We want a palm-sized camera quadcopter for people buying their first flying toy: teenagers, and parents flying in the living room. It should hold its height with hands off the stick, send a live picture to a phone, and show at a glance which end is the front. Beginners hit walls, so a flat wall must not reach the blades, and the craft has to survive falling from 1.5 m onto a hard floor. Plan on 200,000 a year.

The gift box leaves 160 x 160 mm and 36 mm of height for the craft, ready to fly. Keep it under 40 g with its battery, so a hit doesn't hurt. It needs 5 minutes of flight on a charge, and control and picture out to 20 m in the open. The battery is a single 3.7 V cell, rated for 20 W at full power. Customers will buy spares, so it must change without tools, with under 10 N from a thumb, and nobody should ever handle a bare cell. It also has to fit the charger we already ship: two round 1 mm pins, 3 mm apart.

Factory cost should stay under 12 dollars for the craft and one battery, without the handset. We are a toy moulder with a hand assembly line. The ABS we usually run doesn't fill walls under 0.9 mm, and no moulded edge can be finer than 0.2 mm. The line has small screwdrivers, hand presses and a soldering bench, but nobody to balance or adjust each craft. White body with some red on it, please, and no wires showing.

The designer's answer:

## What 40 g and five minutes demand

I size the lift for 35 g, which leaves room below the limit. Each rotor then carries 35 / 4 = 8.75 gf in hover. Steering and climbing need well over that, so I aim for 15 gf a rotor at full power.

At 3.7 V, 20 W is 5.4 A. Five minutes from 400 mAh allows a mean of 0.4 x 60 / 5 = 4.8 A. Flight loads on the structure are small. The fall governs: 0.035 x 9.81 x 1.5 = 0.5 J, on whatever lands first.

## Four rotors without gears

| Choice | Options | Outcome |
|---|---|---|
| Drive | **Direct, 46.5 mm propeller**; geared, 54 mm | The geared craft just fits the box (144 + 15 = 159 mm). Ideal hover power falls with diameter, by 14%, but it adds four gear pairs and their shafts |
| Motor | **Brushed coreless**; brushless | Brushless lasts longer, but needs six switches a motor instead of one. The cost target decides |
| Guard | **Separate bow**; bow moulded with the shell | Moulded on, it makes the shell tool span 144 mm instead of about 90 |
| Battery | **Cartridge from the tail**; belly door | A door for a 35 x 18 mm cell opens up the belly and leaves a bare cell in the hand |

The motors stand on a 72 mm square. The nearest fuselage flank is about 24 mm from a motor axis in plan. A propeller of 23.25 mm radius stays outside it.

Two diagonal rotors turn each way. Differences in thrust give roll and pitch; differences between the diagonals give yaw.

## What each motor has to give

The motor is a bought 6 x 15 mm can with a 0.8 mm shaft.

| State | Speed | Torque needed | Motor gives |
|---|---|---|---|
| Hover | 17,000 rpm | 0.5 mN m | 0.6 continuous |
| Full power | 22,500 rpm | 0.85 mN m | About 0.83: 1.5 stalled x (1 - 22,500 / 50,000) |

Thrust follows speed squared: 15 x (17,000 / 22,500)² = 8.6 gf, close to the hover need. At full power the motor has no torque in hand, and it runs above its continuous rating, so this is for bursts only. The motor's own bushes carry the propeller. Four slots in each lower pod let air to the can.

Four crush beads centre the can in the upper pod. A silicone foot plugs into the pod from below, and its stem presses the motor against the upper stops with about 1 N. The motor therefore stays seated when the warm beads relax. Ledges 0.25 mm under the can take the push when a propeller goes on.

## Keeping the shell light

The shells are PP, 0.8 mm thick. ABS at this shop's 0.9 mm would weigh 1.05 x 0.9 = 0.95 mg/mm² against 0.905 x 0.8 = 0.72. They meet at a seam 16 mm above the floor, which runs through arms and pods, so motors, lamps and wires are laid in and covered. Eight 1.4 x 4 mm screws go in from below and bite 3.2 mm. The same screw holds the flight board and the Wi-Fi module.

The red pieces are lacquered, which PP takes badly. They are ABS with walls of about 1.05 mm.

## Walls, fingers and falls

The guards reach about 12 mm beyond the propeller tips, both fore-and-aft and sideways. Each bow stands on two struts from a ring pressed on the motor can. One guard mould serves all four corners.

A finger can still reach the blades past the bows. Each guard must grow into a ring at blade height, wherever the fuselage leaves the propeller open, at some cost in grams and perhaps thrust; it stays open above and below, where a test at full power has to show that the blades can't hurt a finger. Until then, keeping fingers safe is missed. Two things have to be worked out. The guards are laid in from below, and a closed ring can't pass the arm: it needs a gap there, or has to be a piece of its own that goes on from above. And it must be carried at enough points that a finger can't press it into the blade tips.

## A battery that a child can change

The cell lies in a PP tray under a snapped lid, and the tail cap snaps onto both. The cartridge slides on two floor rails, with 0.2 mm of play a side, through a window in a bulkhead. A tab in the cap hooks 0.7 mm behind the bulkhead's sill. I estimate 4 to 7 N to release it.

In a nose-down crash the cell pushes through foam on a stop wall. Its tabs rise in loops, so they don't carry that load. Foam pads above the cell leave it 0.7 mm to swell.

The socket takes the charger's 1 mm pins at 3 mm pitch and is rated 9 A; the cell is rated 8 A. Four stalled motors would draw 4 x 2.3 = 9.2 A. The controller therefore limits the motors' total to 5.7 A and cuts them all on a blocked rotor. A protection board in the cartridge backs it up.

Sensed over that board's transistors, whose resistance falls in the cold, the trip could rise to 8.4 A, above the cell's 8 A. The board therefore senses over a resistor of 3 milliohms ± 1%, and trips at 21 ± 2 mV: between 19 / 3.03 = 6.3 A and 23 / 2.97 = 7.7 A, cold or warm. The controller allows 5.7 A for the motors, and the electronics take 0.3 A, so 6.0 A must pass. The room on either side is narrow: samples must be tried cold and warm before release.

## Boards, air pressure and wires

The flight board lies flat above the battery bay, with the power switch under a button on the back. Height hold needs a barometer that the rotors' draught doesn't disturb. It sits under a well in the upper shell, which holds an open-cell foam pad.

The camera is fixed in the nose bezel. The Wi-Fi module lies over the belly vents, and the tray's floor has no holes above its shield. The control aerial runs under the roof and the Wi-Fi aerial along the belly, to keep them apart. Red lamps in front and green behind show the heading.

Two motor leads and two lamp leads run inside each arm. Combs pinch them clear of the seam. The module's three leads are over 60 mm long, so their plug goes in while the shells are still apart.

## Pieces and processes

At 200,000 a year, steel injection moulds suit every plastic body piece. They ask for even walls, draft and few slides.

| Piece | Material | Process and what it asks |
|---|---|---|
| Upper and lower shell | PP | Moulded; parted near the rim, vents along the draw |
| Trim, button, bezel | ABS | Moulded, metallised, then lacquered; trim heat staked |
| Propellers, two of each hand | PP | Moulded; edges about 0.2 mm |
| Guards | PP | Moulded; the parting climbs with the struts |
| Lamp caps | LDPE | Moulded; stretch over a split spigot |
| Feet | Silicone | Moulded lying on their side, so the barb draws |
| Battery tray, lid, tail cap | PP | Moulded; slides for the tray's hook windows and the cap's windows and latch |
| Nose disc | PC film | Die cut |
| Barometer pad, cell pads | Foam | Die cut |
| Flight and contact boards | FR4 | Etched and soldered |
| Motors, cell, camera, Wi-Fi module, barometer, power switch, lamps, connectors, screws | – | Bought |

## Building it upside down

1. Solder motors, lamps and leads to the flight board on the bench.
2. Stake the trim to the upper shell. With the shell on its back, drop in the button and barometer pad, then screw in the board.
3. Lay in the guards, press the motors through their rings, and lay in the lamps and wires.
4. Fit feet, Wi-Fi module and bezel with camera to the lower shell. Plug in the leads, close, and drive eight screws.
5. Press on the lamp caps, stick on the nose disc, then press on the propellers.
6. Solder the cell to its contact board, lay both in the tray, snap on lid and tail cap, and slide the cartridge in.

Propellers, lamp caps and battery change from outside. A guard or motor means opening the shells, and a motor also means soldering.

## Check against the brief

| Target | Verdict |
|---|---|
| 160 x 160 x 36 mm | Met: 142 x 144 x 32 mm |
| Under 40 g | To be tested: the pieces add up to about 35 g, without the guards' rings. Weigh the first samples with them |
| A hit doesn't hurt | Missed at the blades: a finger can reach them past the bows |
| 5 minutes | To be tested: 0.4 x 60 / 2.4 A = 10 minutes in hover, but 4.4 at constant full power |
| 3.7 V, 20 W | Met at 3.7 V: 5.4 A. A fresh 4.2 V cell can briefly give more |
| Flat wall clear of the blades | Met by about 12 mm with the craft level, and about 7 mm at a tilt of 30°. How far a hard hit bends the bow is to be tested. A chair leg can still enter between guards: the rings must keep it out too |
| Fall of 1.5 m | To be tested |
| Battery change under 10 N, no tools | To be tested; 4 to 7 N estimated for the tab alone. The grip of the plug's two pins has to be measured as well |
| No bare cell in the hand | Met: it stays in its case |
| Charger pins | Met: 1 mm at 3 mm pitch |
| Live picture on a phone, 20 m range, height hold | To be tested |
| No balancing or adjusting on the line | To be tested: propellers go on as moulded. First shots from every cavity must run smoothly, and the controller has to zero its own sensors |
| Front seen at a glance; white with red; no wires showing | Lamps and colours met: red lamps in front, green behind; white shells with red trim, button and bezel. Wires out of sight missed: all run inside, but some can be glimpsed through the vents and pod slots. The turn of the module's leads behind the nose lies in line with the front vents, and the control aerial crosses under a slot in the back: both need another place, and the motor leads need another way out from under the cans; or the openings must be moved and the cooling tested |
| 12 dollars | Not costed: prices of bought parts, mouldings and hand work must be added up before release. Brushed motors, snaps and press fits, one screw size, and shared moulds for guards, caps and feet serve it |

Weak spots that stay open:
- Thrust is 60 / 35 = 1.7 times the weight at 3.7 V, and perhaps 1.3 on a tired cell. The rings lower both: at 40 g, 1.7 becomes 60 / 40 = 1.5. Climbing and steering must be flown with rings on and the cell nearly empty; if they fall short, the craft needs lighter pieces or a more efficient motor, since full power already takes the 20 W.
- Brushes wear out. Sample motors must be run until they fail, because changing one means soldering; if they die early, the motor needs a plug or longer-lived brushes.

Open points, not yet in the model that follows:
- Rings on the guards, and the finger test: hold up its release.
- Wires out of sight: to be settled before the shell moulds are cut.

design.py (build123d, millimetres) builds the pieces and their assembly, and ends with product, the parts list, where each made piece names the folder of its shop programs. Its other words: bodies: what moves as one, the first standing still; joins: how the copies of a body hold; joints: a tree, each at 0 in the pose drawn; after: joints that move first; holds_by: the pair that keeps a setting, or hand, or load; stops: copies that meet at the end of a range; cables: drawn only; order: each copy with the way it comes from, and how far; show: about six seconds of the product at work; set: formed after fitting; comes_out: pulls right out; limbs: a latch, tab or flap that bends as part of its piece; yearly: how many are made in a year; spec: the ratings, loads, sizes and flows of such a product; drives: what moves each axis; balances: it walks, flies, swims or balances. Part 1 of 2:

FILE: design.py
"""Palm-sized camera quadcopter. x points to the nose, y to the left, z up from the floor."""
import functools
import math

from build123d import *


# ---- Airframe
WALL = 0.8  # shells and battery case are PP: ABS fills only from 0.9, and would be too heavy
PLATED_WALL = 1.05  # the red pieces are ABS, which needs more
RIB = 0.8
DRAFT = 1.0
SEAM = 16  # height of the joint between the shells
REVEAL = 0.15  # the fine line that the joint shows
PLAY = 0.15  # a side, where one moulding sits in another
GRIP = 0.2  # interference on the beads, lands and barbs of a press fit: twice what a moulding strays
MOTOR_XY = 36  # half the side of the motor square
ARM_ANGLE = 50  # from the fore-and-aft line
CORNERS = [(1, -1), (1, 1), (-1, 1), (-1, -1)]  # front right, front left, rear left, rear right
UP, DOWN = 1, -1
BASE = (Align.CENTER, Align.CENTER, Align.MIN)

# Fuselage: x, half width at the seam; then half width and height of the crease, and height of the middle, for back and belly
FUSELAGE = [
    (-28, 13.2, (11.0, 24.2, 25.2), (9.2, 8.4, 7.4)),
    (-21, 14.0, (11.6, 25.1, 26.4), (9.6, 7.5, 6.5)),
    (-14, 14.7, (12.1, 26.0, 27.9), (10.0, 6.9, 5.8)),
    (-7, 15.1, (12.5, 26.7, 29.1), (10.3, 6.6, 5.4)),
    (0, 15.3, (12.7, 27.1, 29.9), (10.4, 6.5, 5.2)),
    (7, 15.3, (12.7, 27.0, 30.3), (10.3, 6.5, 5.1)),
    (14, 15.1, (12.4, 26.3, 30.6), (10.0, 6.5, 4.9)),
    (20, 14.5, (11.8, 25.3, 30.5), (9.3, 6.6, 4.7)),
    (25.5, 13.3, (10.6, 24.2, 29.7), (8.3, 6.9, 4.6)),
]
NOSE_X, NOSE_R, NOSE_TILT = 30.4, 11.2, 4  # the round nose looks a little down
NOSE_CREASE = {UP: 40, DOWN: 50}  # degrees from the seam at which the creases run out
NOSE = Plane((NOSE_X, 0, SEAM), x_dir=(0, 1, 0), z_dir=(math.cos(math.radians(NOSE_TILT)), 0, -math.sin(math.radians(NOSE_TILT))))
TAIL_SEAM = [(-23, 5.5), (-25.2, 7.4), (-26.8, 16)]  # x, y of the joint with the battery's cap
# Arms: distance from the motor axis, half width, height above and depth below the seam
ARM = [(9.5, 2.97, 4.45, 3.82), (12.5, 3.06, 4.6, 3.9), (15.5, 3.2, 4.78, 4.0)]
ARM_FULL = 2.2  # the section is a little fuller than an ellipse
# The arm flares into its pod: distance from the pod's face, half width, height, depth
ARM_FLARE = [(-1.3, 3.9, 5.7, 5.1), (-0.2, 3.9, 5.7, 5.1), (0.15, 3.45, 5.0, 4.4), (0.8, 3.08, 4.55, 3.95), (2.0, 2.94, 4.38, 3.78)]
# Its root flares into the fuselage, likewise
ROOT = [(5.2, 3.52, 5.2, 4.25), (3.1, 3.82, 5.48, 4.42), (1.45, 4.35, 5.9, 4.7), (0.42, 5.3, 6.6, 5.2), (-0.2, 6.5, 7.5, 5.9), (-1.4, 6.8, 7.7, 6.05)]
ARM_ENDS = (1, 37.5)  # the loft ends flat, inside pod and fuselage
COMB_STATIONS, COMB_SLOT = (5.9, 15), 0.95  # along each upper arm: a slot pinches the leads in pairs, clear of the seam
SEAM_TABS, SEAM_TAB_W, SEAM_LAP = {UP: (0,), DOWN: (-7, 7)}, 1.3, 1.4  # each shell backs the other's walls where the hand grips
# Pods
POD_R, POD_TOP, POD_TOP_R, POD_EDGE = 5.55, 25.5, 5.3, 0.5
POD_DOME = [(5.38, 6.6), (4.98, 4.9), (4.1, 3.6)]  # r, z
POD_STEPS = [(3.85, 3.5), (3.45, 2.3), (2.95, 2.2), (2.85, 1.0)]
POD_FLOOR_R, POD_FLOOR = 2.7, 3.1
HUB_HOLE = 4.2
POD_SLOT_ANGLES, POD_SLOT_W, POD_SLOT_TOP, POD_SLOT_R = (63, 116, -63, -116), 1.1, 12, 4.25
SPIGOT_D, SPIGOT_END, LAMP_BOSS_D, LAMP_BOSS_END = 4.8, 9.8, 6.2, 6.7
SPIGOT_TONGUES, SPIGOT_LAP = {DOWN: (7.0, 7.8), UP: (8.2, 9.0)}, 1.3
# Raised panel on the back
PANEL_X0, PANEL_X1, PANEL_R = -10, 15, 4.7
PLINTH_Z, PLINTH_TILT = 29.7, 3
PLINTH = Plane((0, 0, PLINTH_Z), x_dir=(math.cos(math.radians(PLINTH_TILT)), 0, math.sin(math.radians(PLINTH_TILT))), z_dir=(-math.sin(math.radians(PLINTH_TILT)), 0, math.cos(math.radians(PLINTH_TILT))))
PLINTH_FLANK = [(0, 6.35), (-1.2, 7.2), (-2.7, 9.8)]  # height, radius
PLINTH_ROOM = [(-0.9, PANEL_R - WALL - 0.1), (-3.5, 7.9)]
PANEL_TOP, PANEL_APEX_X, PANEL_ARCH, PANEL_CROWN = 31.8, 14, 230, 25
FIELD = [(12.5, 6.4), (15, 8.6), (21, 8.4), (27, 6.0), (29.9, 0)]  # shallow field round the front vents
FIELD_DEPTH = 0.2
SCOOP_X, SCOOP_LEN, SCOOP_RAMP, SCOOP_Y, SCOOP_SLOPE = -12, 5, 2.0, 6.3, 26  # finger scoops in the belly
SLOT_LEN, SLOT_W, SLOT_PITCH, SLOT_ROW = 2.7, 1.2, 4.8, 2.5
SLOTS = [(PANEL_X0 + (k + abs(row) / 2) * SLOT_PITCH, row * SLOT_ROW) for row in (-1, 0, 1) for k in range(4)]
BACK_VENT_D = 1.05
BACK_VENTS = [(24.7, 0), (26.7, 0), (28.6, 0), (26.1, 2.1), (24.1, 2.0), (22.9, 3.8)]  # and their mirror images
LONG_VENT, LONG_VENTS = 1.4, [(21.4, 5.3), (19.7, 6.5), (17.8, 7.3)]  # the outer ones point away from the button
BELLY_VENT_D, BELLY_PITCH, BELLY_ROW = 1.5, 5.1, 2.75
BELLY_ROWS = [(24.8, (0, 1)), (21.5, (0, 1, 3, 4)), (18.2, range(5)), (15.1, range(4))]  # from the middle out: first x, places taken
BELLY_VENTS = sorted({(x - k * BELLY_PITCH, s * row * BELLY_ROW) for row, (x, places) in enumerate(BELLY_ROWS) for k in places for s in (1, -1)})
DIMPLE_X, DIMPLE_D, DIMPLE_Z = 4.7, 1.5, 5.25  # a shallow spot in the middle of the belly

# ---- Screws: 1.4 mm thread-forming, pan head
SCREW_D, SCREW_HEAD_D, SCREW_HEAD_H = 1.4, 2.7, 1.16
SCREW_LEN = 4  # one size throughout, 3.2 deep in its boss
SCREW_STATIONS = (9.4, 26.6)  # along each arm from the motor axis
SCREW_SEAT, COUNTERBORE_D = 13.8, 3.0
PILOT_ENDS, BOARD_PILOT_ENDS, WIFI_PILOT_END = (19.5, 20.4), (27.2, 27.9), 6  # cored as far as the wall
PILOT_D, CLEAR_D, BOSS_D, BOSS_PILOT = 0.8 * SCREW_D, 1.6, 2.9, 0.4

# ---- Motors: coreless 6 x 15
MOTOR_D, MOTOR_LEN, MOTOR_TOP, MOTOR_NOSE_D = 6, 15, 22.5, 2.2
SHAFT_D, SHAFT_OUT = 0.8, 4.5
BEAD_D, LEDGE_PLAY = 0.5, 0.25  # crush beads hold the can; the ledges under it take the push when a propeller goes on
SEAT_BOTTOM, SEAT_STOP_R, CRADLE_TOP, CRADLE_STOP_R = 19, 2.25, 10.3, 2.3
SEAT_RIBS, CRADLE_RIBS = (45, 135, 225, 315), (0, 90, 270)  # the cradle is open toward the arm, where the leads rise
BRUSH_CAP_SUNK = 0.4

# ---- Propellers
PROP_R, HUB_D, HUB_TOP = 23.25, 3.3, 30.7
HUB_BOTTOM, HUB_GRIP = 23.5, 0.08  # on three lands; a ground core pin holds the bore to 0.03
HUB_SHOULDER, SPINNER_D = 29.1, 2.5
PROP_ANGLES = (46, 123, 66, 151)
PROP_HANDS = (1, -1, 1, -1)  # 1: anticlockwise from above
BLADE_PLAN = [(0.5, 0.7, 0), (5.2, 4.8, 6), (PROP_R, 2.8, 2.6), (PROP_R, -2.7, 2.6), (8.2, -4.6, 8), (0.5, -0.7, 0)]  # r, chordwise, corner radius
# r, height, pitch angle, greatest thickness, and the leading and trailing ends of the section, which lie just outside the plan
BLADE = [(0, 28.4, 25, 1.7, 4.4, -3.0), (4, 28.4, 24, 1.0, 4.6, -4.0), (8, 28.4, 21.5, 0.85, 4.6, -4.5), (12, 28.45, 19, 0.82, 4.15, -4.3), (16, 28.55, 17, 0.8, 3.7, -3.75),
         (19.5, 28.65, 15.7, 0.8, 3.3, -3.3), (21.8, 28.73, 14.8, 0.8, 2.9, -2.85), (23.4, 28.78, 14.2, 0.5, 2.3, -2.25)]
# Distance from the edge, and share of that thickness. The edges end 0.2 thick; the mould fills no thinner blade and no longer taper
BLADE_NOSE, BLADE_TAIL = [(0, 0.12), (0.25, 0.53), (1, 0.88)], [(1.2, 0.88), (0.6, 0.59), (0, 0.15)]
BLADE_KNOTS = [0, 0.05, 0.14, 0.4, 0.83, 0.92, 1]  # one spacing for all sections keeps the loft smooth
BLADE_SPAN, BLADE_CAMBER = 5.5, 0.6

# ---- Guards
RING_D, RING_H, STRUT_Z, BOW_Z = 7.8, 2.6, 17.45, 21.3
STRUT_V, STRUT_SPREAD = 3.45, 0.4  # offset at the motor axis, and its growth along the arm's line
STRUT = [(-1.2, STRUT_Z, 1.4, 2.4), (4, STRUT_Z + 0.05, 1.4, 2.4), (10, 18.2, 1.55, 2.3), (19, 19.5, 1.8, 2.0), (24.5, 20.33, 1.9, 1.65), (29.7, 21.08, 2.0, 1.3)]  # u, z, wide, high
STRUT_FLARE = [STRUT[-1], (30.2, 21.15, 2.1, 1.27), (30.7, 21.23, 2.55, 1.23), (31.2, BOW_Z, 3.6, 1.2)]  # it blends into the bow
BOW_REACH, BOW_R, BOW_HALF_ANGLE, BOW_TIP_RAKE = 34.2, 43, 30, 35
BOW = [(0, 2.0, 1.2), (0.35, 1.7, 1.45), (0.7, 1.15, 2.0), (1, 0.95, 2.3)]  # share of the half angle, wide, high
NOTCH_W, NOTCH_TOP = 1.6, 18.9

# ---- Lamps (T-1, 3 mm) and feet
LED_D, LED_FLANGE_D, LED_FLANGE_H, LED_LEN, LED_PITCH, LED_U, LED_LEAD = 3, 3.8, 1, 5.15, 2.54, 5.2, 1.2
LAMP_CAP_D, LAMP_CAP_END, LAMP_CAP_WALL = 6.8, 11.2, 1.0
LAMP_CAP_BORE = SPIGOT_D + 0.1  # it bears on the spigot's barbs only
FOOT_D, FOOT_H = 4, 2.2
FOOT_STEM_D, FOOT_BARB_D, FOOT_BARB_H = 2.0, 2.7, 1.0
FOOT_TIP_D, FOOT_SQUEEZE = 1.7, 0.5  # its stem presses the motor up against the pod's stops with about 1 N, hot or cold

# ---- Trim, button, bezel, camera
TRIM_R0, TRIM_R1, TRIM_H, TRIM_SUNK = PANEL_R + PLAY, 5.9, 0.55, 0.5  # it stands in a groove
TRIM_PEGS = [(x, s * (TRIM_R0 + TRIM_R1) / 2) for x in (-5, 7) for s in (1, -1)]
PEG_D, PEG_LEN, PEG_HEAD_D, PEG_HEAD_H, PEG_PAD_D = 1.04, 1.8, 1.9, 0.5, 2.8
BUTTON_X, BUTTON_D, BUTTON_TOP, BUTTON_DISH_D = PANEL_X1, 7.5, 32, 5.2
BUTTON_FLANGE_D, BUTTON_SEAT, BUTTON_STEM_D, BUTTON_TRAVEL = 9.2, 28.8, 2.4, 0.25  # a collar guides it all round, down to the seat
BUTTON_FLOAT = 0.2  # over its flange, so that no sum of tolerances holds the switch down
BEZEL_H, BEZEL_FRONT_R, DISC_D, DISC_T, DISC_SEAT, LENS_D = 2.9, 9.7, 17.6, 0.25, 2.45, 6.2
BEZEL_FLOOR = DISC_SEAT - PLATED_WALL
BEZEL_WINDOW, BEZEL_WINDOW_R = (2.2, 6.4), 6.7  # four, under the disc
NECK_W, NECK_END, LUG_W, LUG_OUT, LUG_FACE = 10.5, -2.2, 4, 6.6, -1.15
NECK_BEAD_D, NECK_BEAD_PITCH = 0.8, 7.2  # two crush beads on each side of the neck
CAMERA_W, CAMERA_DEEP = 8, 4.4
LENS_DOME_R, LENS_HOOD = 1.2, 0.7

# ---- Battery cartridge
CASE_W, CASE_Z0, CASE_Z1, CASE_CORNER = 20.4, 12.3, 21, 1.4
CASE_X0, CASE_X1, CASE_WALL, CASE_PLAY = -26.5, 16.5, 0.75, 0.2
CASE_HOLE_D, CASE_HOLE_PITCH = 1.8, 2.9
KEEL_HALF, KEEL_H, BILGE = 9.3, 0.8, 1.35  # the tray's keel runs between the rails; the bilge is the chamfer inside its step
HOOK_X, HOOK_W, HOOK_LEN, HOOK_BARB = (-13, 3), 4, 1.4, 0.4  # the lid snaps into the tray's sides
CATCH_W, CATCH_BARB = 5, 0.5  # a tongue on the lid and one on the tray snap into the cap's third windows
RISER_L, RISER_H = 3.6, 0.15  # two ramps on the lid take up the play under the bulkhead
CAP_GAP, CAP_X, CAP_FULL = 0.15, (-22, -27), 0.75
CAP = [(6.3, -31.5), (9, -34.3), (12.5, -36), (16, -36.4), (21, -35.7), (26.6, -33.6)]  # z, x of the tail
CAP_END_ROW = (-38, 12, (11.0, 22.9, 23.8), (9.2, 10.0, 9.0))  # carries back and belly on over the cap
CAP_WINDOW_W, CAP_WINDOWS = 3.7, [(-24, -25.6), (-26.4, -29.4), (-30.2, -31.9), (-32.7, -33.7)]  # the belly has the first three
CATCH_WINDOW = CAP_WINDOWS[2]
TAB_HALF, TAB_SLIT, TAB_ROOT, TAB_LINE_Z = 4.45, 0.5, -32.9, 8.45
TAB_TOP, TAB_SLOPE, GUSSET_X, GUSSET_Y = 8.3, 10, -32.6, 3.2  # the tab thickens from 1.6 to 1.9 at its root, and lets go at 4 to 7 N
TONGUE_HALF, HEEL_X, LATCH_STOP = 1.6, -22.2, 10.5
SILL_Z, TONGUE_Z, BARB_X, BARB_H, TONGUE_TIP, LATCH_ANGLE = 8.3, 8.4, -21.5, 0.8, -19.0, 5.4
SILL_LEAD = 0.4  # a chamfer on the sill picks up the tongue, however low the cartridge hangs in its play
LATCH_ROOT = CATCH_WINDOW[1] + 0.1  # the tab bends from its last window on
CELL_L, CELL_W, CELL_T, CELL_TAB_Y, CELL_TAB_W = 35, 18, 6.5, 5.8, 2
CELL_TAB_Z, CELL_TAB_SLACK = 3.4, 0.9  # the tabs rise in a loop, so that the cell's stop takes a crash and they don't
TAPE_L, TAPE_W, TAPE_T, TAPE_SQUEEZED = 5, 8.6, 1, 0.7  # pads ahead of the cell and on its ends; between them it has 0.7 to swell
TENON_W = 5  # the cell's stop reaches into the lid, which props it
CONTACT_X, CONTACT_T, CONTACT_W, CONTACT_H, CONTACT_RIB_Y, CONTACT_RIB_H = 11.6, 0.8, 18, 7, 8.1, 6
PIN_PITCH, PIN_D, PIN_Z, PIN_LEN, PIN_HOLE_D = 3, 1, 18.1, 3.6, 1.2  # 1S battery connector with round 1 mm contacts, as BT2.0
SOCKET_W, SOCKET_H, PLUG_X0, PLUG_X1, PLUG_TAIL_X = 5.6, 2.8, 17, 21.3, 19.6  # the cap meets the shells before the socket meets the plug

# ---- Battery bay
BULKHEAD_X, BULKHEAD_HALF, BULKHEAD_WINDOW_W, BULKHEAD_WINDOW_TOP = -22.1, 14.3, 5, 24.2
RAIL_END, RAIL_RAMP = 6.5, 2  # floor rails from the bulkhead on
ROOF_RAIL_Y, ROOF_RAIL_X0, ROOF_RAMP = 5.7, -2, (4, 1.3)  # roof rails up to the board, and on beside it
SHOULDER_X, SHOULDER_Y = 2.4, 8.3  # the board lies against it
BACKSTOP_HALF, BACKSTOP_FOOT = 1.8, 3.4

# ---- Boards
BOARD_Z, BOARD_T, BOARD_X0, BOARD_X1, BOARD_HALF = 22.7, 0.8, -12.5, 14.5, 12.2
BOARD_NOSE_X, BOARD_NOSE_HALF, BOARD_TAIL_X, BOARD_TAIL_HALF = 21.8, 7.5, -19.4, 2.4
BOARD_SCREWS = [(-9.5, -7), (11.8, 7.3)]
WIRE_D, WIRE_HOLE_D, WIRE_PITCH, WIRE_PAD_Y = 0.5, 0.6, 1.5, 11.3
WIRE_PAD_X = {1: 12.8, -1: -10.8}  # outermost of the four holes for an arm's leads
LINK_X, LINK_Y, AERIAL_AT = 20.6, (-6.3, -4.8, -3.3), (-11.3, 6.5)  # holes for the Wi-Fi module's leads and the aerial
SWITCH_SIZE, SWITCH_H, PLUNGER_D = (3.2, 4.2, 1.9), 2.5, 2.2
BARO_AT, BARO_SIZE = (-17.3, 0), (2.5, 2.0, 0.95)
WELL_D, WELL_GAP, FOAM_D, FOAM_T = 4, 0.5, 4.4, 2  # a well in the upper shell shrouds the barometer and holds its foam
WIFI_X0, WIFI_X1, WIFI_W, WIFI_Z, WIFI_T = -1.5, 20.5, 15.5, 9.9, 0.6
WIFI_PEG, WIFI_SCREW, FLEX_AT = (0.6, 0), (15.6, 0), (18.7, 4.2)
LINK_AT, LINK_PITCH, LINK_SOCKET, LINK_PLUG, LINK_FLOOR = (18.9, -5), 1.25, (3.2, 5.5, 4.2), (2.2, 4.3, 4), 1.4  # 1.25 mm three-pole connector
COIL_X, COIL_R = 25.6, 8.6  # the slack of the module's leads lies in one turn behind the nose


def tan(degrees):
    return math.tan(math.radians(degrees))


def polar(r, degrees):
    return r * math.cos(math.radians(degrees)), r * math.sin(math.radians(degrees))


def pod_place(sx, sy):
    """A pod's own frame: z on the motor axis, x pointing out along the arm."""
    dx, dy = polar(1, ARM_ANGLE)
    return Location((sx * MOTOR_XY, sy * MOTOR_XY, 0), (0, 0, math.degrees(math.atan2(sy * dy, sx * dx))))


PODS = [pod_place(*corner) for corner in CORNERS]


def station(x, side=UP):
    """The plane across the craft at x, with its origin on the seam and its y away from the seam."""
    return Plane((x, 0, SEAM), x_dir=(0, side, 0), z_dir=(1, 0, 0))


def nose_station(side):
    """Likewise for the nose's face."""
    return Plane(NOSE.origin, x_dir=(0, side, 0), z_dir=NOSE.z_dir)


def hull_section(plane, half, crease_y, crease_h, crown_h):
    """Half a fuselage section: two bulging sides and a crown between the creases."""
    with BuildSketch(plane) as section:
        with BuildLine():
            for s in (1, -1):
                TangentArc((s * half, 0), (s * crease_y, crease_h), tangent=(-s * tan(1.5 * DRAFT), 1))
            ThreePointArc((crease_y, crease_h), (0, crown_h), (-crease_y, crease_h))
            Line((-half, 0), (half, 0))
        make_face()
    return section.sketch


def inset(row, side_wall, crown_wall):
    """The section that lies inside the given one by these walls."""
    half, y, h, crown = row
    a, b = 2 * math.atan2(half - y, h), 2 * math.atan2(crown - h, y)
    skew = math.cos(a + b)
    dy = (side_wall * math.cos(b) - crown_wall * math.sin(a)) / skew if skew > 0.3 else side_wall * math.cos(a)
    dh = (crown_wall * math.cos(a) - side_wall * math.sin(b)) / skew if skew > 0.3 else crown_wall * math.cos(b)
    return half - side_wall, y - dy, h - dh, crown - crown_wall


@functools.cache
def hull(side, wall=0):
    """The fuselage above or below the seam; with a wall, the room inside it."""
    xs = [row[0] for row in FUSELAGE] + [NOSE_X]
    rows = [(row[1], (part := row[2] if side == UP else row[3])[0], abs(part[1] - SEAM), abs(part[2] - SEAM)) for row in FUSELAGE]
    rows.append((NOSE_R, *polar(NOSE_R, NOSE_CREASE[side]), NOSE_R))
    planes = [station(x, side) for x in xs[:-1]] + [nose_station(side)]
    if wall:
        near = [(max(k - 1, 0), min(k + 1, len(xs) - 1)) for k in range(len(xs))]
        slant = [[math.hypot(1, (rows[b][i] - rows[a][i]) / (xs[b] - xs[a])) for i in (0, 3)] for a, b in near]
        extra = [FIELD_DEPTH * wall / WALL if side == UP and x > FIELD[0][0] else 0 for x in xs]
        rows = [inset(row, wall * s[0], wall * s[1] + e) for row, s, e in zip(rows, slant, extra)]
    with BuildPart() as body:
        loft([hull_section(plane, *row) for plane, row in zip(planes, rows)])
        if wall:  # the front wall
            lean = NOSE_TILT if side == DOWN else -DRAFT
            split(bisect_by=Plane((NOSE_X - wall, 0, SEAM), z_dir=(1, 0, -tan(lean))), keep=Keep.BOTTOM)
    return body.part


def arch(a, b, high, side):
    """Points on half an arm's section, which spans from a to b on the seam."""
    a, b = Vector(*a[:2], SEAM), Vector(*b[:2], SEAM)
    turns = [polar(1, 180 * k / 8) for k in range(1, 8)]
    return [a, *[(a + b + (a - b) * math.copysign(abs(c) ** (2 / ARM_FULL), round(c, 6))) / 2 + Vector(0, 0, side * high * s ** (2 / ARM_FULL)) for c, s in turns], b]


def laid_on(body, points, way, gap):
    """The points moved along way onto the body's face, and then gap off it."""
    lift = Vector(0, 0, math.copysign(0.01, points[1].Z - SEAM))
    hits = [max((hit for hit, _ in body.find_intersection_points(Axis(p + lift, way))), key=way.dot) for p in points]
    return [hit - lift + way * gap for hit in hits]


def arch_wire(points):
    """A section through these points, which leaves the seam with a little draft."""
    ways = [Vector(step.X * 0.25, step.Y * 0.25, step.Z * 1.1) for step in (points[1] - points[0], points[-1] - points[-2])]
    return Wire([Edge.make_spline(points, ways, parameters=list(range(len(points))), scale=False), Edge.make_line(points[-1], points[0])])


def evenly(sections, count=30):
    """Sections at even steps on smooth lines through the given ones: a loft through uneven sections bulges."""
    steps = [sum((q - p).length for p, q in zip(a, b)) / len(a) for a, b in zip(sections, sections[1:])]
    marks = [sum(steps[:k]) for k in range(len(sections))]
    lines = [Edge.make_spline(list(track), parameters=marks).geom_adaptor() for track in zip(*sections)]
    return [[Vector(line.Value(marks[-1] * k / (count - 1))) for line in lines] for k in range(count)]


def on_pod(corner, u, v, z=0):
    """A point given in a pod's frame; v is mirrored with the corner."""
    (ux, uy), (vx, vy) = polar(u, ARM_ANGLE), polar(v, ARM_ANGLE + 90)
    return corner[0] * (MOTOR_XY + ux + vx), corner[1] * (MOTOR_XY + uy + vy), z


def both_sides(shape):
    return [shape, shape.mirror(Plane.XZ)]


def arm(sx, side, wall=0):
    """The left arm in front (sx = 1) or behind, blended into pod and fuselage; with a wall, the channel inside it."""
    corner, column = (sx, 1), 0 if side == UP else 1
    arc = lambda u, half, *size: arch(on_pod(corner, -u, half - wall), on_pod(corner, -u, wall - half), size[column] - wall, side)
    cup, inward = PODS[CORNERS.index(corner)] * pod(side, wall), Vector(on_pod(corner, -1, 0)) - Vector(on_pod(corner, 0, 0))
    flare = [laid_on(cup, arc(0, *size), inward, gap) for gap, *size in ARM_FLARE]
    root = [laid_on(hull(side, wall), arc(ARM_ENDS[1], *size), -inward, gap) for gap, *size in ROOT]
    sections = [arc(ARM_ENDS[0], *ARM_FLARE[0][1:]), *flare, *[arc(*row) for row in ARM], *root, arc(ARM_ENDS[1], *ROOT[-1][1:])]
    return Solid.make_loft([arch_wire(points) for points in evenly(sections)])


@functools.cache
def pod(side, wall=0):
    """A motor pod above or below the seam; with a wall, the room inside it."""
    with BuildPart() as body:
        with BuildSketch(Plane.XZ) as profile:
            with BuildLine():
                if side == UP:
                    Polyline((0, SEAM), (POD_R - wall, SEAM), (POD_TOP_R - wall, POD_TOP - wall), (0, POD_TOP - wall), close=True)
                else:
                    grown = WALL - wall
                    dome = [(r - wall, z + wall * k / 4) for k, (r, z) in enumerate(POD_DOME)]
                    steps = [(POD_FLOOR_R + grown, POD_FLOOR - grown)] if wall else POD_STEPS
                    ThreePointArc(*dome)
                    Polyline(dome[-1], *steps, (0, steps[-1][1]), (0, SEAM), (POD_R - wall, SEAM), dome[0])
            make_face()
            if side == UP and not wall:
                fillet(profile.vertices().group_by(Axis.Y)[-1].sort_by(Axis.X)[-1], POD_EDGE)
        revolve(axis=Axis.Z)
    return body.part.rotate(Axis.Z, 90)


def stadium(plane, r):
    with BuildSketch(plane) as outline:
        with Locations(((PANEL_X0 + PANEL_X1) / 2, 0)):
            SlotCenterToCenter(PANEL_X1 - PANEL_X0, 2 * r)
    return outline.sketch


def panel(wall=0):
    """The crowned panel that stands inside the trim."""
    with BuildPart() as body:
        extrude(stadium(Plane.XY.offset(PLINTH_Z - 3), PANEL_R - wall), 7)
        with Locations(Location((PANEL_APEX_X, 0, PANEL_TOP - PANEL_ARCH), (90, 0, 0))):
            Torus(PANEL_ARCH - PANEL_CROWN, PANEL_CROWN - wall, mode=Mode.INTERSECT)
    return body.part


def scoop(s, wall=0):
    """The facet that a finger grips at the belly's edge."""
    floor = FUSELAGE[2][3][2] + 0.4
    face = Plane((SCOOP_X, s * SCOOP_Y, floor), x_dir=(1, 0, 0), z_dir=(0, s * tan(SCOOP_SLOPE), -1)).offset(-wall)
    with BuildPart() as body:
        with BuildSketch(face):
            Rectangle(SCOOP_LEN + wall, 14)
        extrude(amount=3, taper=-math.degrees(math.atan(SCOOP_RAMP)))
    return body.part


def lamp_spigot(side):
    """Half the split spigot on a pod, over which the lamp's cap goes."""
    with BuildPart() as body:
        with BuildSketch(Plane.XY.offset(SEAM)):
            Polygon((POD_R / 2, 0), (SPIGOT_END, 0), (SPIGOT_END, SPIGOT_D / 2 - 0.3), (SPIGOT_END - 0.3, SPIGOT_D / 2), (LAMP_BOSS_END, SPIGOT_D / 2), (LAMP_BOSS_END, LAMP_BOSS_D / 2), (POD_R / 2, LAMP_BOSS_D / 2 + 0.3), align=None)
        revolve(axis=Axis((0, 0, SEAM), (side, 0, 0)), revolution_arc=180)
    return body.part


def spigot_tongues(side):
    """A barb round a shell's half spigot. It runs on as two tongues over the seam into the other half, and lines the shells up."""
    (u0, u1), crest, inner = SPIGOT_TONGUES[side], (LAMP_CAP_BORE + GRIP) / 2, LED_D / 2 + PLAY
    with BuildPart() as tongues:
        with BuildSketch(Plane.XY.offset(SEAM)):
            Polygon((u0, 0), (u1, 0), (u1, SPIGOT_D / 2 - 0.05), (u0 + 0.3, crest), (u0, crest), align=None)
        revolve(axis=Axis((0, 0, SEAM), (1, 0, 0)))
        split(bisect_by=Plane((0, 0, SEAM - side * SPIGOT_LAP), z_dir=(0, 0, side)), keep=Keep.TOP)
        with Locations((u0, 0, SEAM)):
            Box(SPIGOT_D, 2 * inner, SPIGOT_D, align=(Align.CENTER, Align.CENTER, Align.MAX if side == UP else Align.MIN), mode=Mode.SUBTRACT)
    return tongues.part


def spigot_notch(side):
    """The notch that takes the other shell's tongues."""
    u0, u1 = SPIGOT_TONGUES[-side]
    with BuildPart() as notch:
        with Locations(((u0 + u1) / 2, 0, SEAM)):
            Box(u1 - u0 + 2 * PLAY, SPIGOT_D + 1, 2 * (SPIGOT_LAP + PLAY))
    return notch.part


def limbs(side, wall=0):
    """The four arms with their pods."""
    cup = pod(side, wall) if wall else pod(side) + lamp_spigot(side)
    return [limb for sx in (1, -1) for limb in both_sides(arm(sx, side, wall) + PODS[CORNERS.index((sx, 1))] * cup)]


@functools.cache
def skin(side):
    """The outside of a shell as one solid."""
    with BuildPart() as body:
        add(hull(side))
        add(limbs(side))
        if side == UP:
            loft([stadium(PLINTH.offset(h), r) for h, r in PLINTH_FLANK])
            add(panel())
        else:
            add([scoop(s) for s in (1, -1)], mode=Mode.SUBTRACT)
    return body.part


@functools.cache
def room(side, wall=WALL):
    """All that is hollow in a shell, before ribs and bosses."""
    with BuildPart() as hollow:
        add(hull(side, wall))
        add(limbs(side, wall))
        if side == UP:
            loft([stadium(PLINTH.offset(h), r + WALL - wall) for h, r in PLINTH_ROOM])
            add(panel(wall + 0.05))
        else:
            add([scoop(s, wall) for s in (1, -1)], mode=Mode.SUBTRACT)
    return hollow.part


def post(at, d, z0, z1, draft=DRAFT * 0.75):
    """A round boss or core pin: d across at its free end z0, thicker toward z1."""
    with BuildPart() as body:
        with Locations(Plane((*at[:2], z0), z_dir=(0, 0, z1 - z0))):
            Cone(d / 2, d / 2 + abs(z1 - z0) * tan(draft), abs(z1 - z0), align=BASE)
    return body.part


def pilot(at, mouth, end):
    """The cored hole for a screw."""
    return post(at, PILOT_D - 2 * abs(end - mouth) * tan(DRAFT * 0.6), end, mouth, DRAFT * 0.6)


def across(x):
    return Plane.YZ.offset(x)


def along(y):
    return Plane.XZ.offset(-y)


def rib(plane, outline, free_z, root_z):
    """A rib of the given outline in an upright plane: drafted from its free edge to its root."""
    half = RIB / 2 + abs(root_z - free_z) * tan(DRAFT * 0.6)
    with BuildPart() as body:
        with BuildSketch(Plane(plane.origin, x_dir=plane.z_dir, z_dir=-plane.x_dir)):
            Polygon((-RIB / 2, free_z), (RIB / 2, free_z), (half, root_z), (-half, root_z), align=None)
        extrude(amount=MOTOR_XY, both=True)
        with BuildSketch(plane):
            Polygon(*outline, align=None)
        extrude(amount=WALL, both=True, mode=Mode.INTERSECT)
    return body.part


def seam_tabs(side, tips=False):
    """Ribs on a shell's side walls, or their tips, which reach over the seam behind the other shell's walls."""
    tabs, tip, root = [], SEAM - side * SEAM_LAP, SEAM + side * 9
    for x, half, *_ in FUSELAGE:
        if x in SEAM_TABS[side]:
            face, inner = half - WALL - 0.1, half - WALL - SEAM_TAB_W
            outer = [(face - 0.4, tip), (face, SEAM - side * 0.4), (face, SEAM + side * 0.6)] if tips else [(half, tip), (half, root)]
            end = outer[-1][1]
            tabs += both_sides(rib(across(x), [(inner, tip), *outer, (inner - abs(end - tip) * tan(DRAFT), end)], tip, root))
    return tabs


def behind_seam(gap=0):
    """All that lies behind the joint between the shells and the battery's cap."""
    left = [(x - gap, y - gap / 2) for x, y in TAIL_SEAM]
    with BuildPart() as body:
        for side in (UP, DOWN):
            faces = []
            for rise in (0, SEAM):
                outline = [(x + rise * tan(DRAFT), y + rise * tan(DRAFT) / 2) for x, y in left] + [(-2 * SEAM - 12, left[-1][1])]
                with BuildSketch(Plane.XY.offset(SEAM + side * rise)) as plan:
                    Polygon(*outline, *[(x, -y) for x, y in reversed(outline)], align=None)
                faces.append(plan.sketch)
            loft(faces, ruled=True)
    return body.part


def motor_ribs(profile, angles, free_z, root_z):
    """The ribs in a pod, of the given r, z profile."""
    with BuildPart() as ribs:
        with BuildSketch(Plane.XZ):
            Polygon(*profile, align=None)
        revolve(axis=Axis.Z)
        with BuildSketch(Plane.XY.offset(root_z)):
            for angle in angles:
                with Locations(polar(POD_R / 2, angle)):
                    Rectangle(POD_R, RIB + 2 * abs(root_z - free_z) * tan(DRAFT * 0.6), rotation=angle)
        extrude(amount=free_z - root_z, taper=DRAFT * 0.6, mode=Mode.INTERSECT)
    return ribs.part


def combs():
    """Pairs of fins in an upper arm, with a flared slot between them for the leads."""
    edge, slot, wall, roof = SEAM + REVEAL, COMB_SLOT / 2, ARM_FLARE[0][1], SEAM + ARM_FLARE[0][2]
    outline = [(slot + 0.3, edge), (wall, edge), (wall, roof), (slot - 0.04, roof), (slot, edge + 0.3)]
    return [fin for u in COMB_STATIONS for fin in both_sides(rib(across(-u), outline, edge, roof))]


def crush_beads():
    """A bead down each rib of the upper pod, with a lead-in."""
    with BuildPart() as beads:
        with Locations((0, 0, SEAT_BOTTOM + 0.3)):
            with PolarLocations((MOTOR_D - GRIP + BEAD_D) / 2, len(SEAT_RIBS), SEAT_RIBS[0]):
                Cone(0.05, BEAD_D / 2, 0.6, align=BASE)
                with Locations((0, 0, 0.6)):
                    Cylinder(BEAD_D / 2, MOTOR_TOP - SEAT_BOTTOM - 0.6, align=BASE)
    return beads.part


def three_lands(d, grip, z0, z1):
    """A bore for a shaft of d, which three flats grip."""
    with BuildPart() as bore:
        with BuildSketch(Plane.XY.offset(z0)):
            Circle((d + grip) / 2)
            RegularPolygon((d - grip) / 2, 3, major_radius=False, mode=Mode.INTERSECT)
        extrude(amount=z1 - z0)
    return bore.part


def lamp_seat():
    """The bore for a lamp, with the groove that holds its flange."""
    u, bore, groove = LED_U - PLAY, LED_D / 2 + PLAY / 2, LED_FLANGE_D / 2 + 0.1
    with BuildPart() as seat:
        with BuildSketch(Plane.XY.offset(SEAM)):
            Polygon((MOTOR_D / 2 + 0.8, 0), (MOTOR_D / 2 + 0.8, bore + 0.1), (u, bore + 0.1), (u, groove), (u + LED_FLANGE_H + 2 * PLAY, groove), (u + LED_FLANGE_H + 2 * PLAY, bore), (SPIGOT_END + 0.2, bore), (SPIGOT_END + 0.2, 0), align=None)
        revolve(axis=Axis((0, 0, SEAM), (1, 0, 0)))
    return seat.part


def arch_slot(wide, foot, top):
    """A round-topped slot along the sketch's x, which widens toward its foot."""
    shoulder = top - wide / 2
    flare = wide / 2 + (shoulder - foot) * tan(DRAFT)
    with BuildSketch(mode=Mode.PRIVATE) as slot:
        with BuildLine():
            Polyline((shoulder, wide / 2), (foot, flare), (foot, -flare), (shoulder, -wide / 2))
            ThreePointArc((shoulder, -wide / 2), (top, 0), (shoulder, wide / 2))
        make_face()
    return slot.sketch


def strut_notches():
    """The two notches in an upper pod through which the guard's struts leave."""
    with BuildPart() as notch:
        with BuildSketch(Plane((0, STRUT_V, SEAM), x_dir=(0, 0, 1), z_dir=(1, STRUT_SPREAD, 0))):
            add(arch_slot(NOTCH_W, -1, NOTCH_TOP - SEAM))
        extrude(amount=POD_R)
    return both_sides(notch.part)


def nose_window(side):
    """Half the window in the front wall that takes the bezel's neck; between the neck's beads the wall is cut away."""
    half, gap, top = NECK_W / 2 + PLAY, NECK_BEAD_PITCH / 2 - NECK_BEAD_D, NOSE_R - 2.2
    left = [(half + half * tan(DRAFT), -0.1), (half, half), (gap + 0.1, half), (gap, top)]
    with BuildPart() as window:
        with BuildSketch(nose_station(side)):
            Polygon(*left, *[(-y, z) for y, z in reversed(left)], align=None)
        extrude(amount=2, both=True)
    return window.part


SHELL_SCREWS = [on_pod(corner, -u, 0)[:2] for u in SCREW_STATIONS for corner in CORNERS]
BOSS_END = SCREW_SEAT + WALL
BAY_HALF, BAY_FLOOR, BAY_ROOF = CASE_W / 2 + CASE_PLAY, CASE_Z0 - CASE_PLAY, CASE_Z1 + CASE_PLAY
RAIL_Y, RAIL_TOP = KEEL_HALF + CASE_PLAY + RIB / 2, CASE_Z0 + KEEL_H - CASE_PLAY / 2
SIDE_RAIL_Y, GUIDE_Y = BAY_HALF + RIB / 2 + 0.1, KEEL_HALF + RIB / 2  # the side rails, and the roof rails beside the board
BOARD_TOP, BOARD_WAIST = BOARD_Z + BOARD_T, GUIDE_Y - RIB / 2 - PLAY


def plinth_z(x):
    return PLINTH_Z + x * tan(PLINTH_TILT)


def back_vents():
    """The slots in the panel and the small holes ahead of it."""
    with BuildPart() as vents:
        with BuildSketch(Plane.XY.offset(PLINTH_Z - 3.3)) as holes:
            with Locations(*SLOTS):
                SlotOverall(SLOT_LEN, SLOT_W)
            with Locations(*sorted({(x, s * y) for x, y in BACK_VENTS for s in (1, -1)})):
                Circle(BACK_VENT_D / 2)
            for x, y in [(x, s * y) for x, y in LONG_VENTS for s in (1, -1)]:
                with Locations((x, y)):
                    SlotOverall(LONG_VENT, BACK_VENT_D, rotation=math.degrees(math.atan2(y, x - BUTTON_X)))
        extrude(holes.sketch, 7)
    return vents.part


def trim_groove():
    with BuildPart() as groove:
        extrude(stadium(Plane.XY.offset(PLINTH_Z - 2), TRIM_R1 + PLAY), 6)
        extrude(stadium(Plane.XY.offset(PLINTH_Z - 2), PANEL_R), 6, mode=Mode.SUBTRACT)
        split(bisect_by=PLINTH.offset(-TRIM_SUNK), keep=Keep.TOP)
    return groove.part


def reveal():
    """The step in the upper shell's rim: the outer half of the wall stands clear of the seam."""
    with BuildPart() as step:
        with Locations((0, 0, SEAM)):
            Box(3 * MOTOR_XY, 3 * MOTOR_XY, 2 * REVEAL)
        with BuildSketch(Plane.XY.offset(SEAM - 1)):
            add([Pos(0, 0, -SEAM) * face for face in room(UP, WALL / 2).faces().group_by(Axis.Z)[0]])
            with Locations(*[place * Pos(SPIGOT_END - 2, 0, 0) for place in PODS]):
                Rectangle(SPIGOT_END, LAMP_BOSS_D + 1)
            with Locations((NOSE_X, 0)):
                Rectangle(2.5 * WALL, 2 * NOSE_R - WALL)
        extrude(amount=2, dir=(0, 0, 1), mode=Mode.SUBTRACT)
    return step.part


def upper_rails(roof):
    """The bay's roof rails, and the side rails that keep the rear arms' leads out of it."""
    end, lean, (run, rise) = BOARD_X0 - 2 * PLAY, (roof - SEAM) * tan(DRAFT * 0.6), ROOF_RAMP
    rear = lambda edge: [(BULKHEAD_X, edge), (end - lean, edge), (end, roof), (BULKHEAD_X, roof)]
    guide = [(ROOF_RAIL_X0, BAY_ROOF + rise), (ROOF_RAIL_X0 + run, BAY_ROOF), (RAIL_END, BAY_ROOF), (RAIL_END + lean, roof), (ROOF_RAIL_X0 - lean, roof)]
    rails = [rib(along(ROOF_RAIL_Y), rear(BAY_ROOF), BAY_ROOF, roof), rib(along(SIDE_RAIL_Y), rear(SEAM + 0.5), SEAM + 0.5, roof), rib(along(GUIDE_Y), guide, BAY_ROOF, roof)]
    return [copy for rail in rails for copy in both_sides(rail)]


@functools.cache
def make_upper_shell():
    far, roof = FUSELAGE[4][1] + 1, PANEL_TOP + 1
    lean = (BAY_ROOF - SEAM) * tan(DRAFT)
    seat_r, mid_r = MOTOR_D / 2 + 0.07, POD_TOP_R - WALL / 2
    window = BULKHEAD_WINDOW_W / 2
    bulkhead = [(BULKHEAD_HALF + lean, SEAM - 1), (BAY_HALF + lean, SEAM - 1), (BAY_HALF, BAY_ROOF), (window + lean / 2, BAY_ROOF), (window, BULKHEAD_WINDOW_TOP)]
    shoulder = [(far, BOARD_TOP), (SHOULDER_Y, BOARD_TOP), (SHOULDER_Y - 0.2, roof), (far, roof)]
    well = post(BARO_AT, WELL_D + 2 * RIB + 0.1, BOARD_TOP + WELL_GAP, roof) - post(BARO_AT, WELL_D - 0.15, roof, BOARD_TOP)
    seat = motor_ribs([(mid_r, SEAT_BOTTOM), (seat_r + 0.4, SEAT_BOTTOM), (seat_r + 0.02, SEAT_BOTTOM + 0.6), (seat_r - 0.02, MOTOR_TOP), (SEAT_STOP_R, MOTOR_TOP), (SEAT_STOP_R - 0.05, POD_TOP - WALL / 2), (mid_r, POD_TOP - WALL / 2)], SEAT_RIBS, SEAT_BOTTOM, POD_TOP - WALL / 2)
    with BuildPart() as hollow:
        add(room(UP))
        add(rib(across(BULKHEAD_X), [(BULKHEAD_HALF + 0.5, roof), *bulkhead, *[(-y, z) for y, z in reversed(bulkhead)], (-BULKHEAD_HALF - 0.5, roof)], SEAM - 1, roof), mode=Mode.SUBTRACT)
        add(upper_rails(roof), mode=Mode.SUBTRACT)
        add([*both_sides(rib(across(SHOULDER_X), shoulder, BOARD_TOP, roof)), *seam_tabs(UP), well], mode=Mode.SUBTRACT)
        add(post((BUTTON_X, 0), BUTTON_FLANGE_D + 2 * PLAY, BUTTON_SEAT, roof), mode=Mode.SUBTRACT)  # the button's collar
        with Locations(*PODS):
            add(combs(), mode=Mode.SUBTRACT)
        add([post(at, BOSS_D, BOARD_TOP, roof) for at in BOARD_SCREWS], mode=Mode.SUBTRACT)
        add([post(at, PEG_PAD_D, plinth_z(at[0]) - PEG_LEN, roof) for at in TRIM_PEGS], mode=Mode.SUBTRACT)
        add([post(at, BOSS_D, BOSS_END, BAY_ROOF + 1) for at in SHELL_SCREWS], mode=Mode.SUBTRACT)
    with BuildPart() as field:
        with BuildSketch(Plane.XY.offset(PLINTH_Z - 4)):
            with BuildLine():
                Spline(*FIELD[1:], *[(x, -y) for x, y in FIELD[-2:0:-1]])
                Polyline(FIELD[1], FIELD[0], (FIELD[0][0], -FIELD[0][1]), (FIELD[1][0], -FIELD[1][1]))
            make_face()
            with Locations((PANEL_X0, 0)):
                SlotCenterToCenter(2 * (PANEL_X1 - PANEL_X0), 2 * PLINTH_FLANK[1][1], mode=Mode.SUBTRACT)
        extrude(amount=7)
        add(Pos(0, 0, -FIELD_DEPTH) * hull(UP), mode=Mode.SUBTRACT)
    with BuildPart() as shell:
        add(skin(UP))
        add(reveal(), mode=Mode.SUBTRACT)
        add(hollow.part, mode=Mode.SUBTRACT)
        add([behind_seam(), nose_window(UP), field.part], mode=Mode.SUBTRACT)
        add(back_vents(), mode=Mode.SUBTRACT)
        add(seam_tabs(UP, tips=True))
        # Screw bosses reach below the seam, into the lower shell's pilots
        add([post(at, BOSS_D, BOSS_END, SEAM) for at in SHELL_SCREWS])
        add([pilot(on_pod(corner, -u, 0), BOSS_END, end) for u, end in zip(SCREW_STATIONS, PILOT_ENDS) for corner in CORNERS], mode=Mode.SUBTRACT)
        add([pilot(at, BOARD_TOP, end) for at, end in zip(BOARD_SCREWS, BOARD_PILOT_ENDS)], mode=Mode.SUBTRACT)
        # Button and trim
        add(trim_groove(), mode=Mode.SUBTRACT)
        with Locations((BUTTON_X, 0, BUTTON_SEAT)):
            Cylinder(BUTTON_D / 2 + PLAY, 8, mode=Mode.SUBTRACT)
        with Locations(*[(*at, PLINTH_Z - 1) for at in TRIM_PEGS]):
            Cylinder(PEG_D / 2 + 0.1, 6, mode=Mode.SUBTRACT)
        # Pods
        with Locations(*PODS):
            add([seat + crush_beads(), spigot_tongues(UP)])
            add([lamp_seat(), spigot_notch(UP), *strut_notches()], mode=Mode.SUBTRACT)
            with Locations((0, 0, POD_TOP)):
                Cylinder(HUB_HOLE / 2, 3, mode=Mode.SUBTRACT)
    return shell.part


def pod_slots():
    """The four cooling slots of a lower pod; they run out at the bottom."""
    with BuildPart() as slots:
        for angle in POD_SLOT_ANGLES:
            lean = tan(1.5 * DRAFT)
            with BuildSketch(Plane((*polar(POD_SLOT_R, angle), 0), x_dir=(*polar(lean, angle), 1), z_dir=(*polar(1, angle), -lean))):
                add(arch_slot(POD_SLOT_W, 0, POD_SLOT_TOP))
            extrude(amount=2)
    return slots.part


def backstop(floor):
    """The channel that backs the battery plug: a face, and a gusset behind each of its edges."""
    x, top, draft = PLUG_X1 + PLAY, PIN_Z - 0.5, DRAFT * 0.6
    with BuildPart() as channel:
        with BuildSketch(Plane.XY.offset(top)):
            with Locations((x, 0)):
                Rectangle(BACKSTOP_FOOT + 1, 2 * BACKSTOP_HALF, align=(Align.MIN, Align.CENTER))
            with Locations((x + WALL, 0)):
                Rectangle(BACKSTOP_FOOT + 1, 2 * (BACKSTOP_HALF - WALL), align=(Align.MIN, Align.CENTER), mode=Mode.SUBTRACT)
        extrude(amount=floor - top, taper=-draft)
        split(bisect_by=Plane((x + BACKSTOP_FOOT, 0, floor), z_dir=(top - floor, 0, BACKSTOP_FOOT - 2 * WALL)), keep=Keep.BOTTOM)
    return channel.part

@functools.cache
def make_lower_shell():
    floor, lean, tongue = 4, (SEAM - BAY_FLOOR) * tan(2 * DRAFT), CAP_WINDOW_W / 2 + 0.25
    bulkhead = [(BULKHEAD_HALF, SEAM + 1), (BAY_HALF + lean, SEAM + 1), (BAY_HALF, BAY_FLOOR), (tongue + lean, BAY_FLOOR), (tongue, SILL_Z)]
    rail = [(BULKHEAD_X, floor), (RAIL_END + lean, floor), (RAIL_END, RAIL_TOP), (BULKHEAD_X + RAIL_RAMP, RAIL_TOP), (BULKHEAD_X, BAY_FLOOR)]
    can_r, can_end, mid_r = MOTOR_D / 2 + PLAY, MOTOR_TOP - MOTOR_LEN - LEDGE_PLAY, POD_DOME[0][0] - WALL / 2
    cradle = motor_ribs([(mid_r, CRADLE_TOP), (can_r + 0.4, CRADLE_TOP), (can_r + 0.02, CRADLE_TOP - 0.6), (can_r - 0.02, can_end), (CRADLE_STOP_R + 0.1, can_end), (CRADLE_STOP_R, FOOT_H + WALL / 2), (POD_FLOOR_R + 0.2, FOOT_H + WALL / 2), (POD_DOME[1][0] - WALL / 2, POD_DOME[1][1]), (mid_r, POD_DOME[0][1])], CRADLE_RIBS, CRADLE_TOP, FOOT_H)
    with BuildPart() as rear_wall:
        add(rib(across(BULKHEAD_X), [(BULKHEAD_HALF + 0.5, floor), *bulkhead, *[(-y, z) for y, z in reversed(bulkhead)], (-BULKHEAD_HALF - 0.5, floor)], SEAM + 1, floor))
        chamfer(rear_wall.edges().sort_by_distance((BULKHEAD_X - RIB, 0, SILL_Z))[0], SILL_LEAD)
    with BuildPart() as hollow:
        add(room(DOWN))
        add(rear_wall.part, mode=Mode.SUBTRACT)
        add([*both_sides(rib(along(RAIL_Y), rail, RAIL_TOP, floor)), *seam_tabs(DOWN)], mode=Mode.SUBTRACT)  # the rails carry the battery and steer its keel
        add([post(WIFI_SCREW, BOSS_D, WIFI_Z, floor), post(WIFI_PEG, CLEAR_D + 0.5, WIFI_Z, floor), post(WIFI_PEG, CLEAR_D - 0.15, WIFI_Z + 2 * WIFI_T, WIFI_Z)], mode=Mode.SUBTRACT)
        add([post(at, COUNTERBORE_D + 2 * WALL, BOSS_END + BOSS_PILOT, floor) for at in SHELL_SCREWS], mode=Mode.SUBTRACT)
    with BuildPart() as shell:
        add(skin(DOWN))
        add(hollow.part, mode=Mode.SUBTRACT)
        add([behind_seam(), nose_window(DOWN)], mode=Mode.SUBTRACT)
        add([backstop(floor + 1.3), *seam_tabs(DOWN, tips=True)])
        add(post((DIMPLE_X, 0), DIMPLE_D, DIMPLE_Z, floor), mode=Mode.SUBTRACT)
        with Locations(*[(*at, floor) for at in BELLY_VENTS]):
            Cylinder(BELLY_VENT_D / 2, 3.5, align=BASE, mode=Mode.SUBTRACT)
        # Screw seats
        add(pilot(WIFI_SCREW, WIFI_Z, WIFI_PILOT_END), mode=Mode.SUBTRACT)
        add([post(at, COUNTERBORE_D, SCREW_SEAT, floor + 3) for at in SHELL_SCREWS], mode=Mode.SUBTRACT)
        with Locations(*[(*at, BOSS_END) for at in SHELL_SCREWS]):
            Cylinder(CLEAR_D / 2, 3, mode=Mode.SUBTRACT)
            Cylinder(BOSS_D / 2 + PLAY, 1, align=BASE, mode=Mode.SUBTRACT)
        # Pods
        with Locations(*PODS):
            add([cradle, spigot_tongues(DOWN)])
            add([lamp_seat(), spigot_notch(DOWN), pod_slots()], mode=Mode.SUBTRACT)
            Cylinder(FOOT_D / 2, FOOT_H, align=BASE, mode=Mode.SUBTRACT)
            Cylinder(FOOT_STEM_D / 2, 2 * FOOT_H, align=BASE, mode=Mode.SUBTRACT)
    return shell.part


def camber_line(z, pitch, c):
    """The height of a blade's middle line, c ahead of its axis."""
    return z + c * tan(pitch) - BLADE_CAMBER * (c / BLADE_SPAN) ** 2


def blade_section(r, z, pitch, thick, nose, tail):
    """The aerofoil across the blade at r: a round nose, thickest ahead of the middle, and a tapered tail."""
    stations = [*[(nose - c, share) for c, share in BLADE_NOSE], (nose + (tail - nose) * 0.4, 1), *[(tail + c, share) for c, share in BLADE_TAIL]]
    top, bottom = ([Vector(c, camber_line(z, pitch, c) + side * thick * share / 2) for c, share in stations] for side in (UP, DOWN))
    with BuildSketch(across(r)) as section:
        with BuildLine():
            add([Edge.make_spline(face, parameters=BLADE_KNOTS) for face in (top, bottom)])
            Line(top[0], bottom[0])
            Line(top[-1], bottom[-1])
        make_face()
    return section.sketch


def propeller(hand):
    with BuildPart() as blade:
        loft([blade_section(*row) for row in BLADE])
        with BuildSketch(Plane.XY.offset(HUB_BOTTOM)) as plan:
            Polygon(*[(r, c) for r, c, _ in reversed(BLADE_PLAN)], align=None)
            for r, c, radius in BLADE_PLAN[1:-1]:
                fillet(plan.vertices().sort_by_distance((r, c, 0))[0], radius)
        extrude(amount=10, mode=Mode.INTERSECT)
    with BuildPart() as prop:
        with BuildSketch(Plane.XZ):
            with BuildLine():
                spinner = (SPINNER_D / 2, HUB_TOP - SPINNER_D / 2 + 0.1)
                Polyline((0, HUB_TOP), (0, HUB_BOTTOM + 0.6), (SHAFT_D / 2 + 0.3, HUB_BOTTOM), (HUB_D / 2 - 0.1, HUB_BOTTOM), (HUB_D / 2, BLADE[0][1]), (HUB_D / 2 - 0.05, HUB_SHOULDER), spinner)
                TangentArc((0, HUB_TOP), spinner, tangent=(1, 0))
            make_face()
        revolve(axis=Axis.Z)
        with PolarLocations(0, 2):
            add(blade.part)
        add(three_lands(SHAFT_D, HUB_GRIP, HUB_BOTTOM, MOTOR_TOP + SHAFT_OUT), mode=Mode.SUBTRACT)
        if hand < 0:
            mirror(about=Plane.XZ, mode=Mode.REPLACE)
    return prop.part


def make_propeller_ccw():
    return propeller(1)


def make_propeller_cw():
    return propeller(-1)


def oval(plane, wide, high):
    """An ellipse in a plane whose x is upright."""
    with BuildSketch(plane) as section:
        Ellipse(high / 2, wide / 2)
    return section.sketch


def bow_station(share):
    """The plane across the bow at this share of its half angle."""
    angle = share * BOW_HALF_ANGLE
    return Plane(Vector(*polar(BOW_R, angle), BOW_Z) + (BOW_REACH - BOW_R, 0, 0), x_dir=(0, 0, 1), z_dir=(*polar(1, angle + 90), 0))


def make_guard():
    bow = [(-share, *size) for share, *size in BOW[:0:-1]] + BOW
    with BuildPart() as rake:  # the bow's tips are cut back underneath
        with Locations(bow_station(1).location * Location((0.1, 0, 0), (0, -BOW_TIP_RAKE, 0))):
            Box(4, 3, 1, align=BASE)
    with BuildPart() as guard:
        with Locations((0, 0, STRUT_Z)):
            Cylinder(RING_D / 2, RING_H)
        for s in (1, -1):
            for rows in (STRUT, STRUT_FLARE):
                loft([oval(Plane((u, s * (STRUT_V + u * STRUT_SPREAD), z), x_dir=(0, 0, 1), z_dir=(1, s * STRUT_SPREAD * (u >= STRUT[-1][0]), 0)), wide, high) for u, z, wide, high in rows])
        loft([oval(bow_station(share), wide, high) for share, wide, high in bow])
        add(both_sides(rake.part), mode=Mode.SUBTRACT)
        add(three_lands(MOTOR_D, GRIP, STRUT_Z - RING_H, STRUT_Z + RING_H), mode=Mode.SUBTRACT)
        with Locations((0, 0, STRUT_Z - RING_H / 2)):
            Cone(MOTOR_D / 2 + 0.15, MOTOR_D / 2 - 0.15, 0.6, align=BASE, mode=Mode.SUBTRACT)
    return guard.part


def make_lamp_cap():
    length, bore = LAMP_CAP_END - LAMP_BOSS_END, LAMP_CAP_BORE / 2
    with BuildPart() as cap:
        with BuildSketch(Plane.XZ) as profile:
            Polygon((bore + 0.2, 0), (LAMP_CAP_D / 2 + 0.07, 0), (LAMP_CAP_D / 2, length), (LED_D / 2, length), (LED_D / 2, length - LAMP_CAP_WALL), (bore, length - LAMP_CAP_WALL), (bore, 0.3), align=None)
            fillet(profile.vertices().group_by(Axis.Y)[-1].sort_by(Axis.X)[-1], 0.4)
        revolve(axis=Axis.Z)
    return cap.part


def make_foot():
    neck, tip = POD_FLOOR, MOTOR_TOP - MOTOR_LEN + BRUSH_CAP_SUNK + FOOT_SQUEEZE
    with BuildPart() as foot:
        with BuildSketch(Plane.XZ) as profile:
            Polygon((0, 0), (FOOT_D / 2, 0), (FOOT_D / 2, FOOT_H), (FOOT_STEM_D / 2, FOOT_H), (FOOT_STEM_D / 2, neck), (FOOT_BARB_D / 2, neck), (FOOT_STEM_D / 2, neck + FOOT_BARB_H), (FOOT_TIP_D / 2, tip), (0, tip), align=None)
            fillet(profile.vertices().group_by(Axis.Y)[0].sort_by(Axis.X)[-1], 0.5)
        revolve(axis=Axis.Z)
    return foot.part


def trim(staked):
    """The oblong ring on four pegs, whose ends are melted into heads under the shell."""
    with BuildPart() as ring:
        extrude(stadium(Plane.XY.offset(PLINTH_Z - 2), TRIM_R1), 6)
        extrude(stadium(Plane.XY.offset(PLINTH_Z - 2), TRIM_R0), 6, mode=Mode.SUBTRACT)
        split(bisect_by=PLINTH.offset(-TRIM_SUNK), keep=Keep.TOP)
        split(bisect_by=PLINTH.offset(TRIM_H), keep=Keep.BOTTOM)
        fillet(ring.faces().filter_by(PLINTH).sort_by(Axis.Z)[-1].outer_wire().edges(), 0.4)
        for x, y in TRIM_PEGS:
            spare = 0 if staked else PEG_HEAD_H * (PEG_HEAD_D / PEG_D) ** 2
            with Locations((x, y, plinth_z(x) - PEG_LEN - spare)):
                Cylinder(PEG_D / 2, PEG_LEN + spare - TRIM_SUNK / 2, align=BASE)
                if staked:
                    Cylinder(PEG_HEAD_D / 2, PEG_HEAD_H, align=(Align.CENTER, Align.CENTER, Align.MAX))
    return ring.part


def make_trim():
    return trim(staked=True)


def make_button():
    r, flange, dish, stem = BUTTON_D / 2, BUTTON_SEAT - BUTTON_FLOAT, BUTTON_DISH_D / 2, BUTTON_STEM_D / 2
    under, foot = BUTTON_TOP - PLATED_WALL - 0.25, BOARD_TOP + SWITCH_H
    with BuildPart() as button:
        with BuildSketch(Plane.XZ):
            Polygon((0, foot), (stem, foot), (stem + 0.05, under), (r - PLATED_WALL - 0.1, under), (r - PLATED_WALL - 0.05, flange - PLATED_WALL), (BUTTON_FLANGE_D / 2, flange - PLATED_WALL), (BUTTON_FLANGE_D / 2, flange), (r, flange),
                    (r - 0.035, BUTTON_TOP - 0.3), (r - 0.35, BUTTON_TOP), (dish, BUTTON_TOP), (dish - 0.3, BUTTON_TOP - 0.25), (dish - 0.7, BUTTON_TOP - 0.25), (dish - 0.9, BUTTON_TOP - 0.1), (0, BUTTON_TOP - 0.1), align=None)
        revolve(axis=Axis.Z)
    return button.part


def lug_windows():
    """The two windows, under the nose disc, through which the mould forms the bezel's lugs."""
    with BuildPart() as windows:
        with BuildSketch(Plane.XY.offset(LUG_FACE)):
            with GridLocations(NECK_W / 2 + LUG_OUT, 1, 2, 1):
                Rectangle(LUG_OUT - NECK_W / 2 + 0.2, LUG_W + 0.2)
        extrude(amount=BEZEL_H - LUG_FACE)
    return windows.part
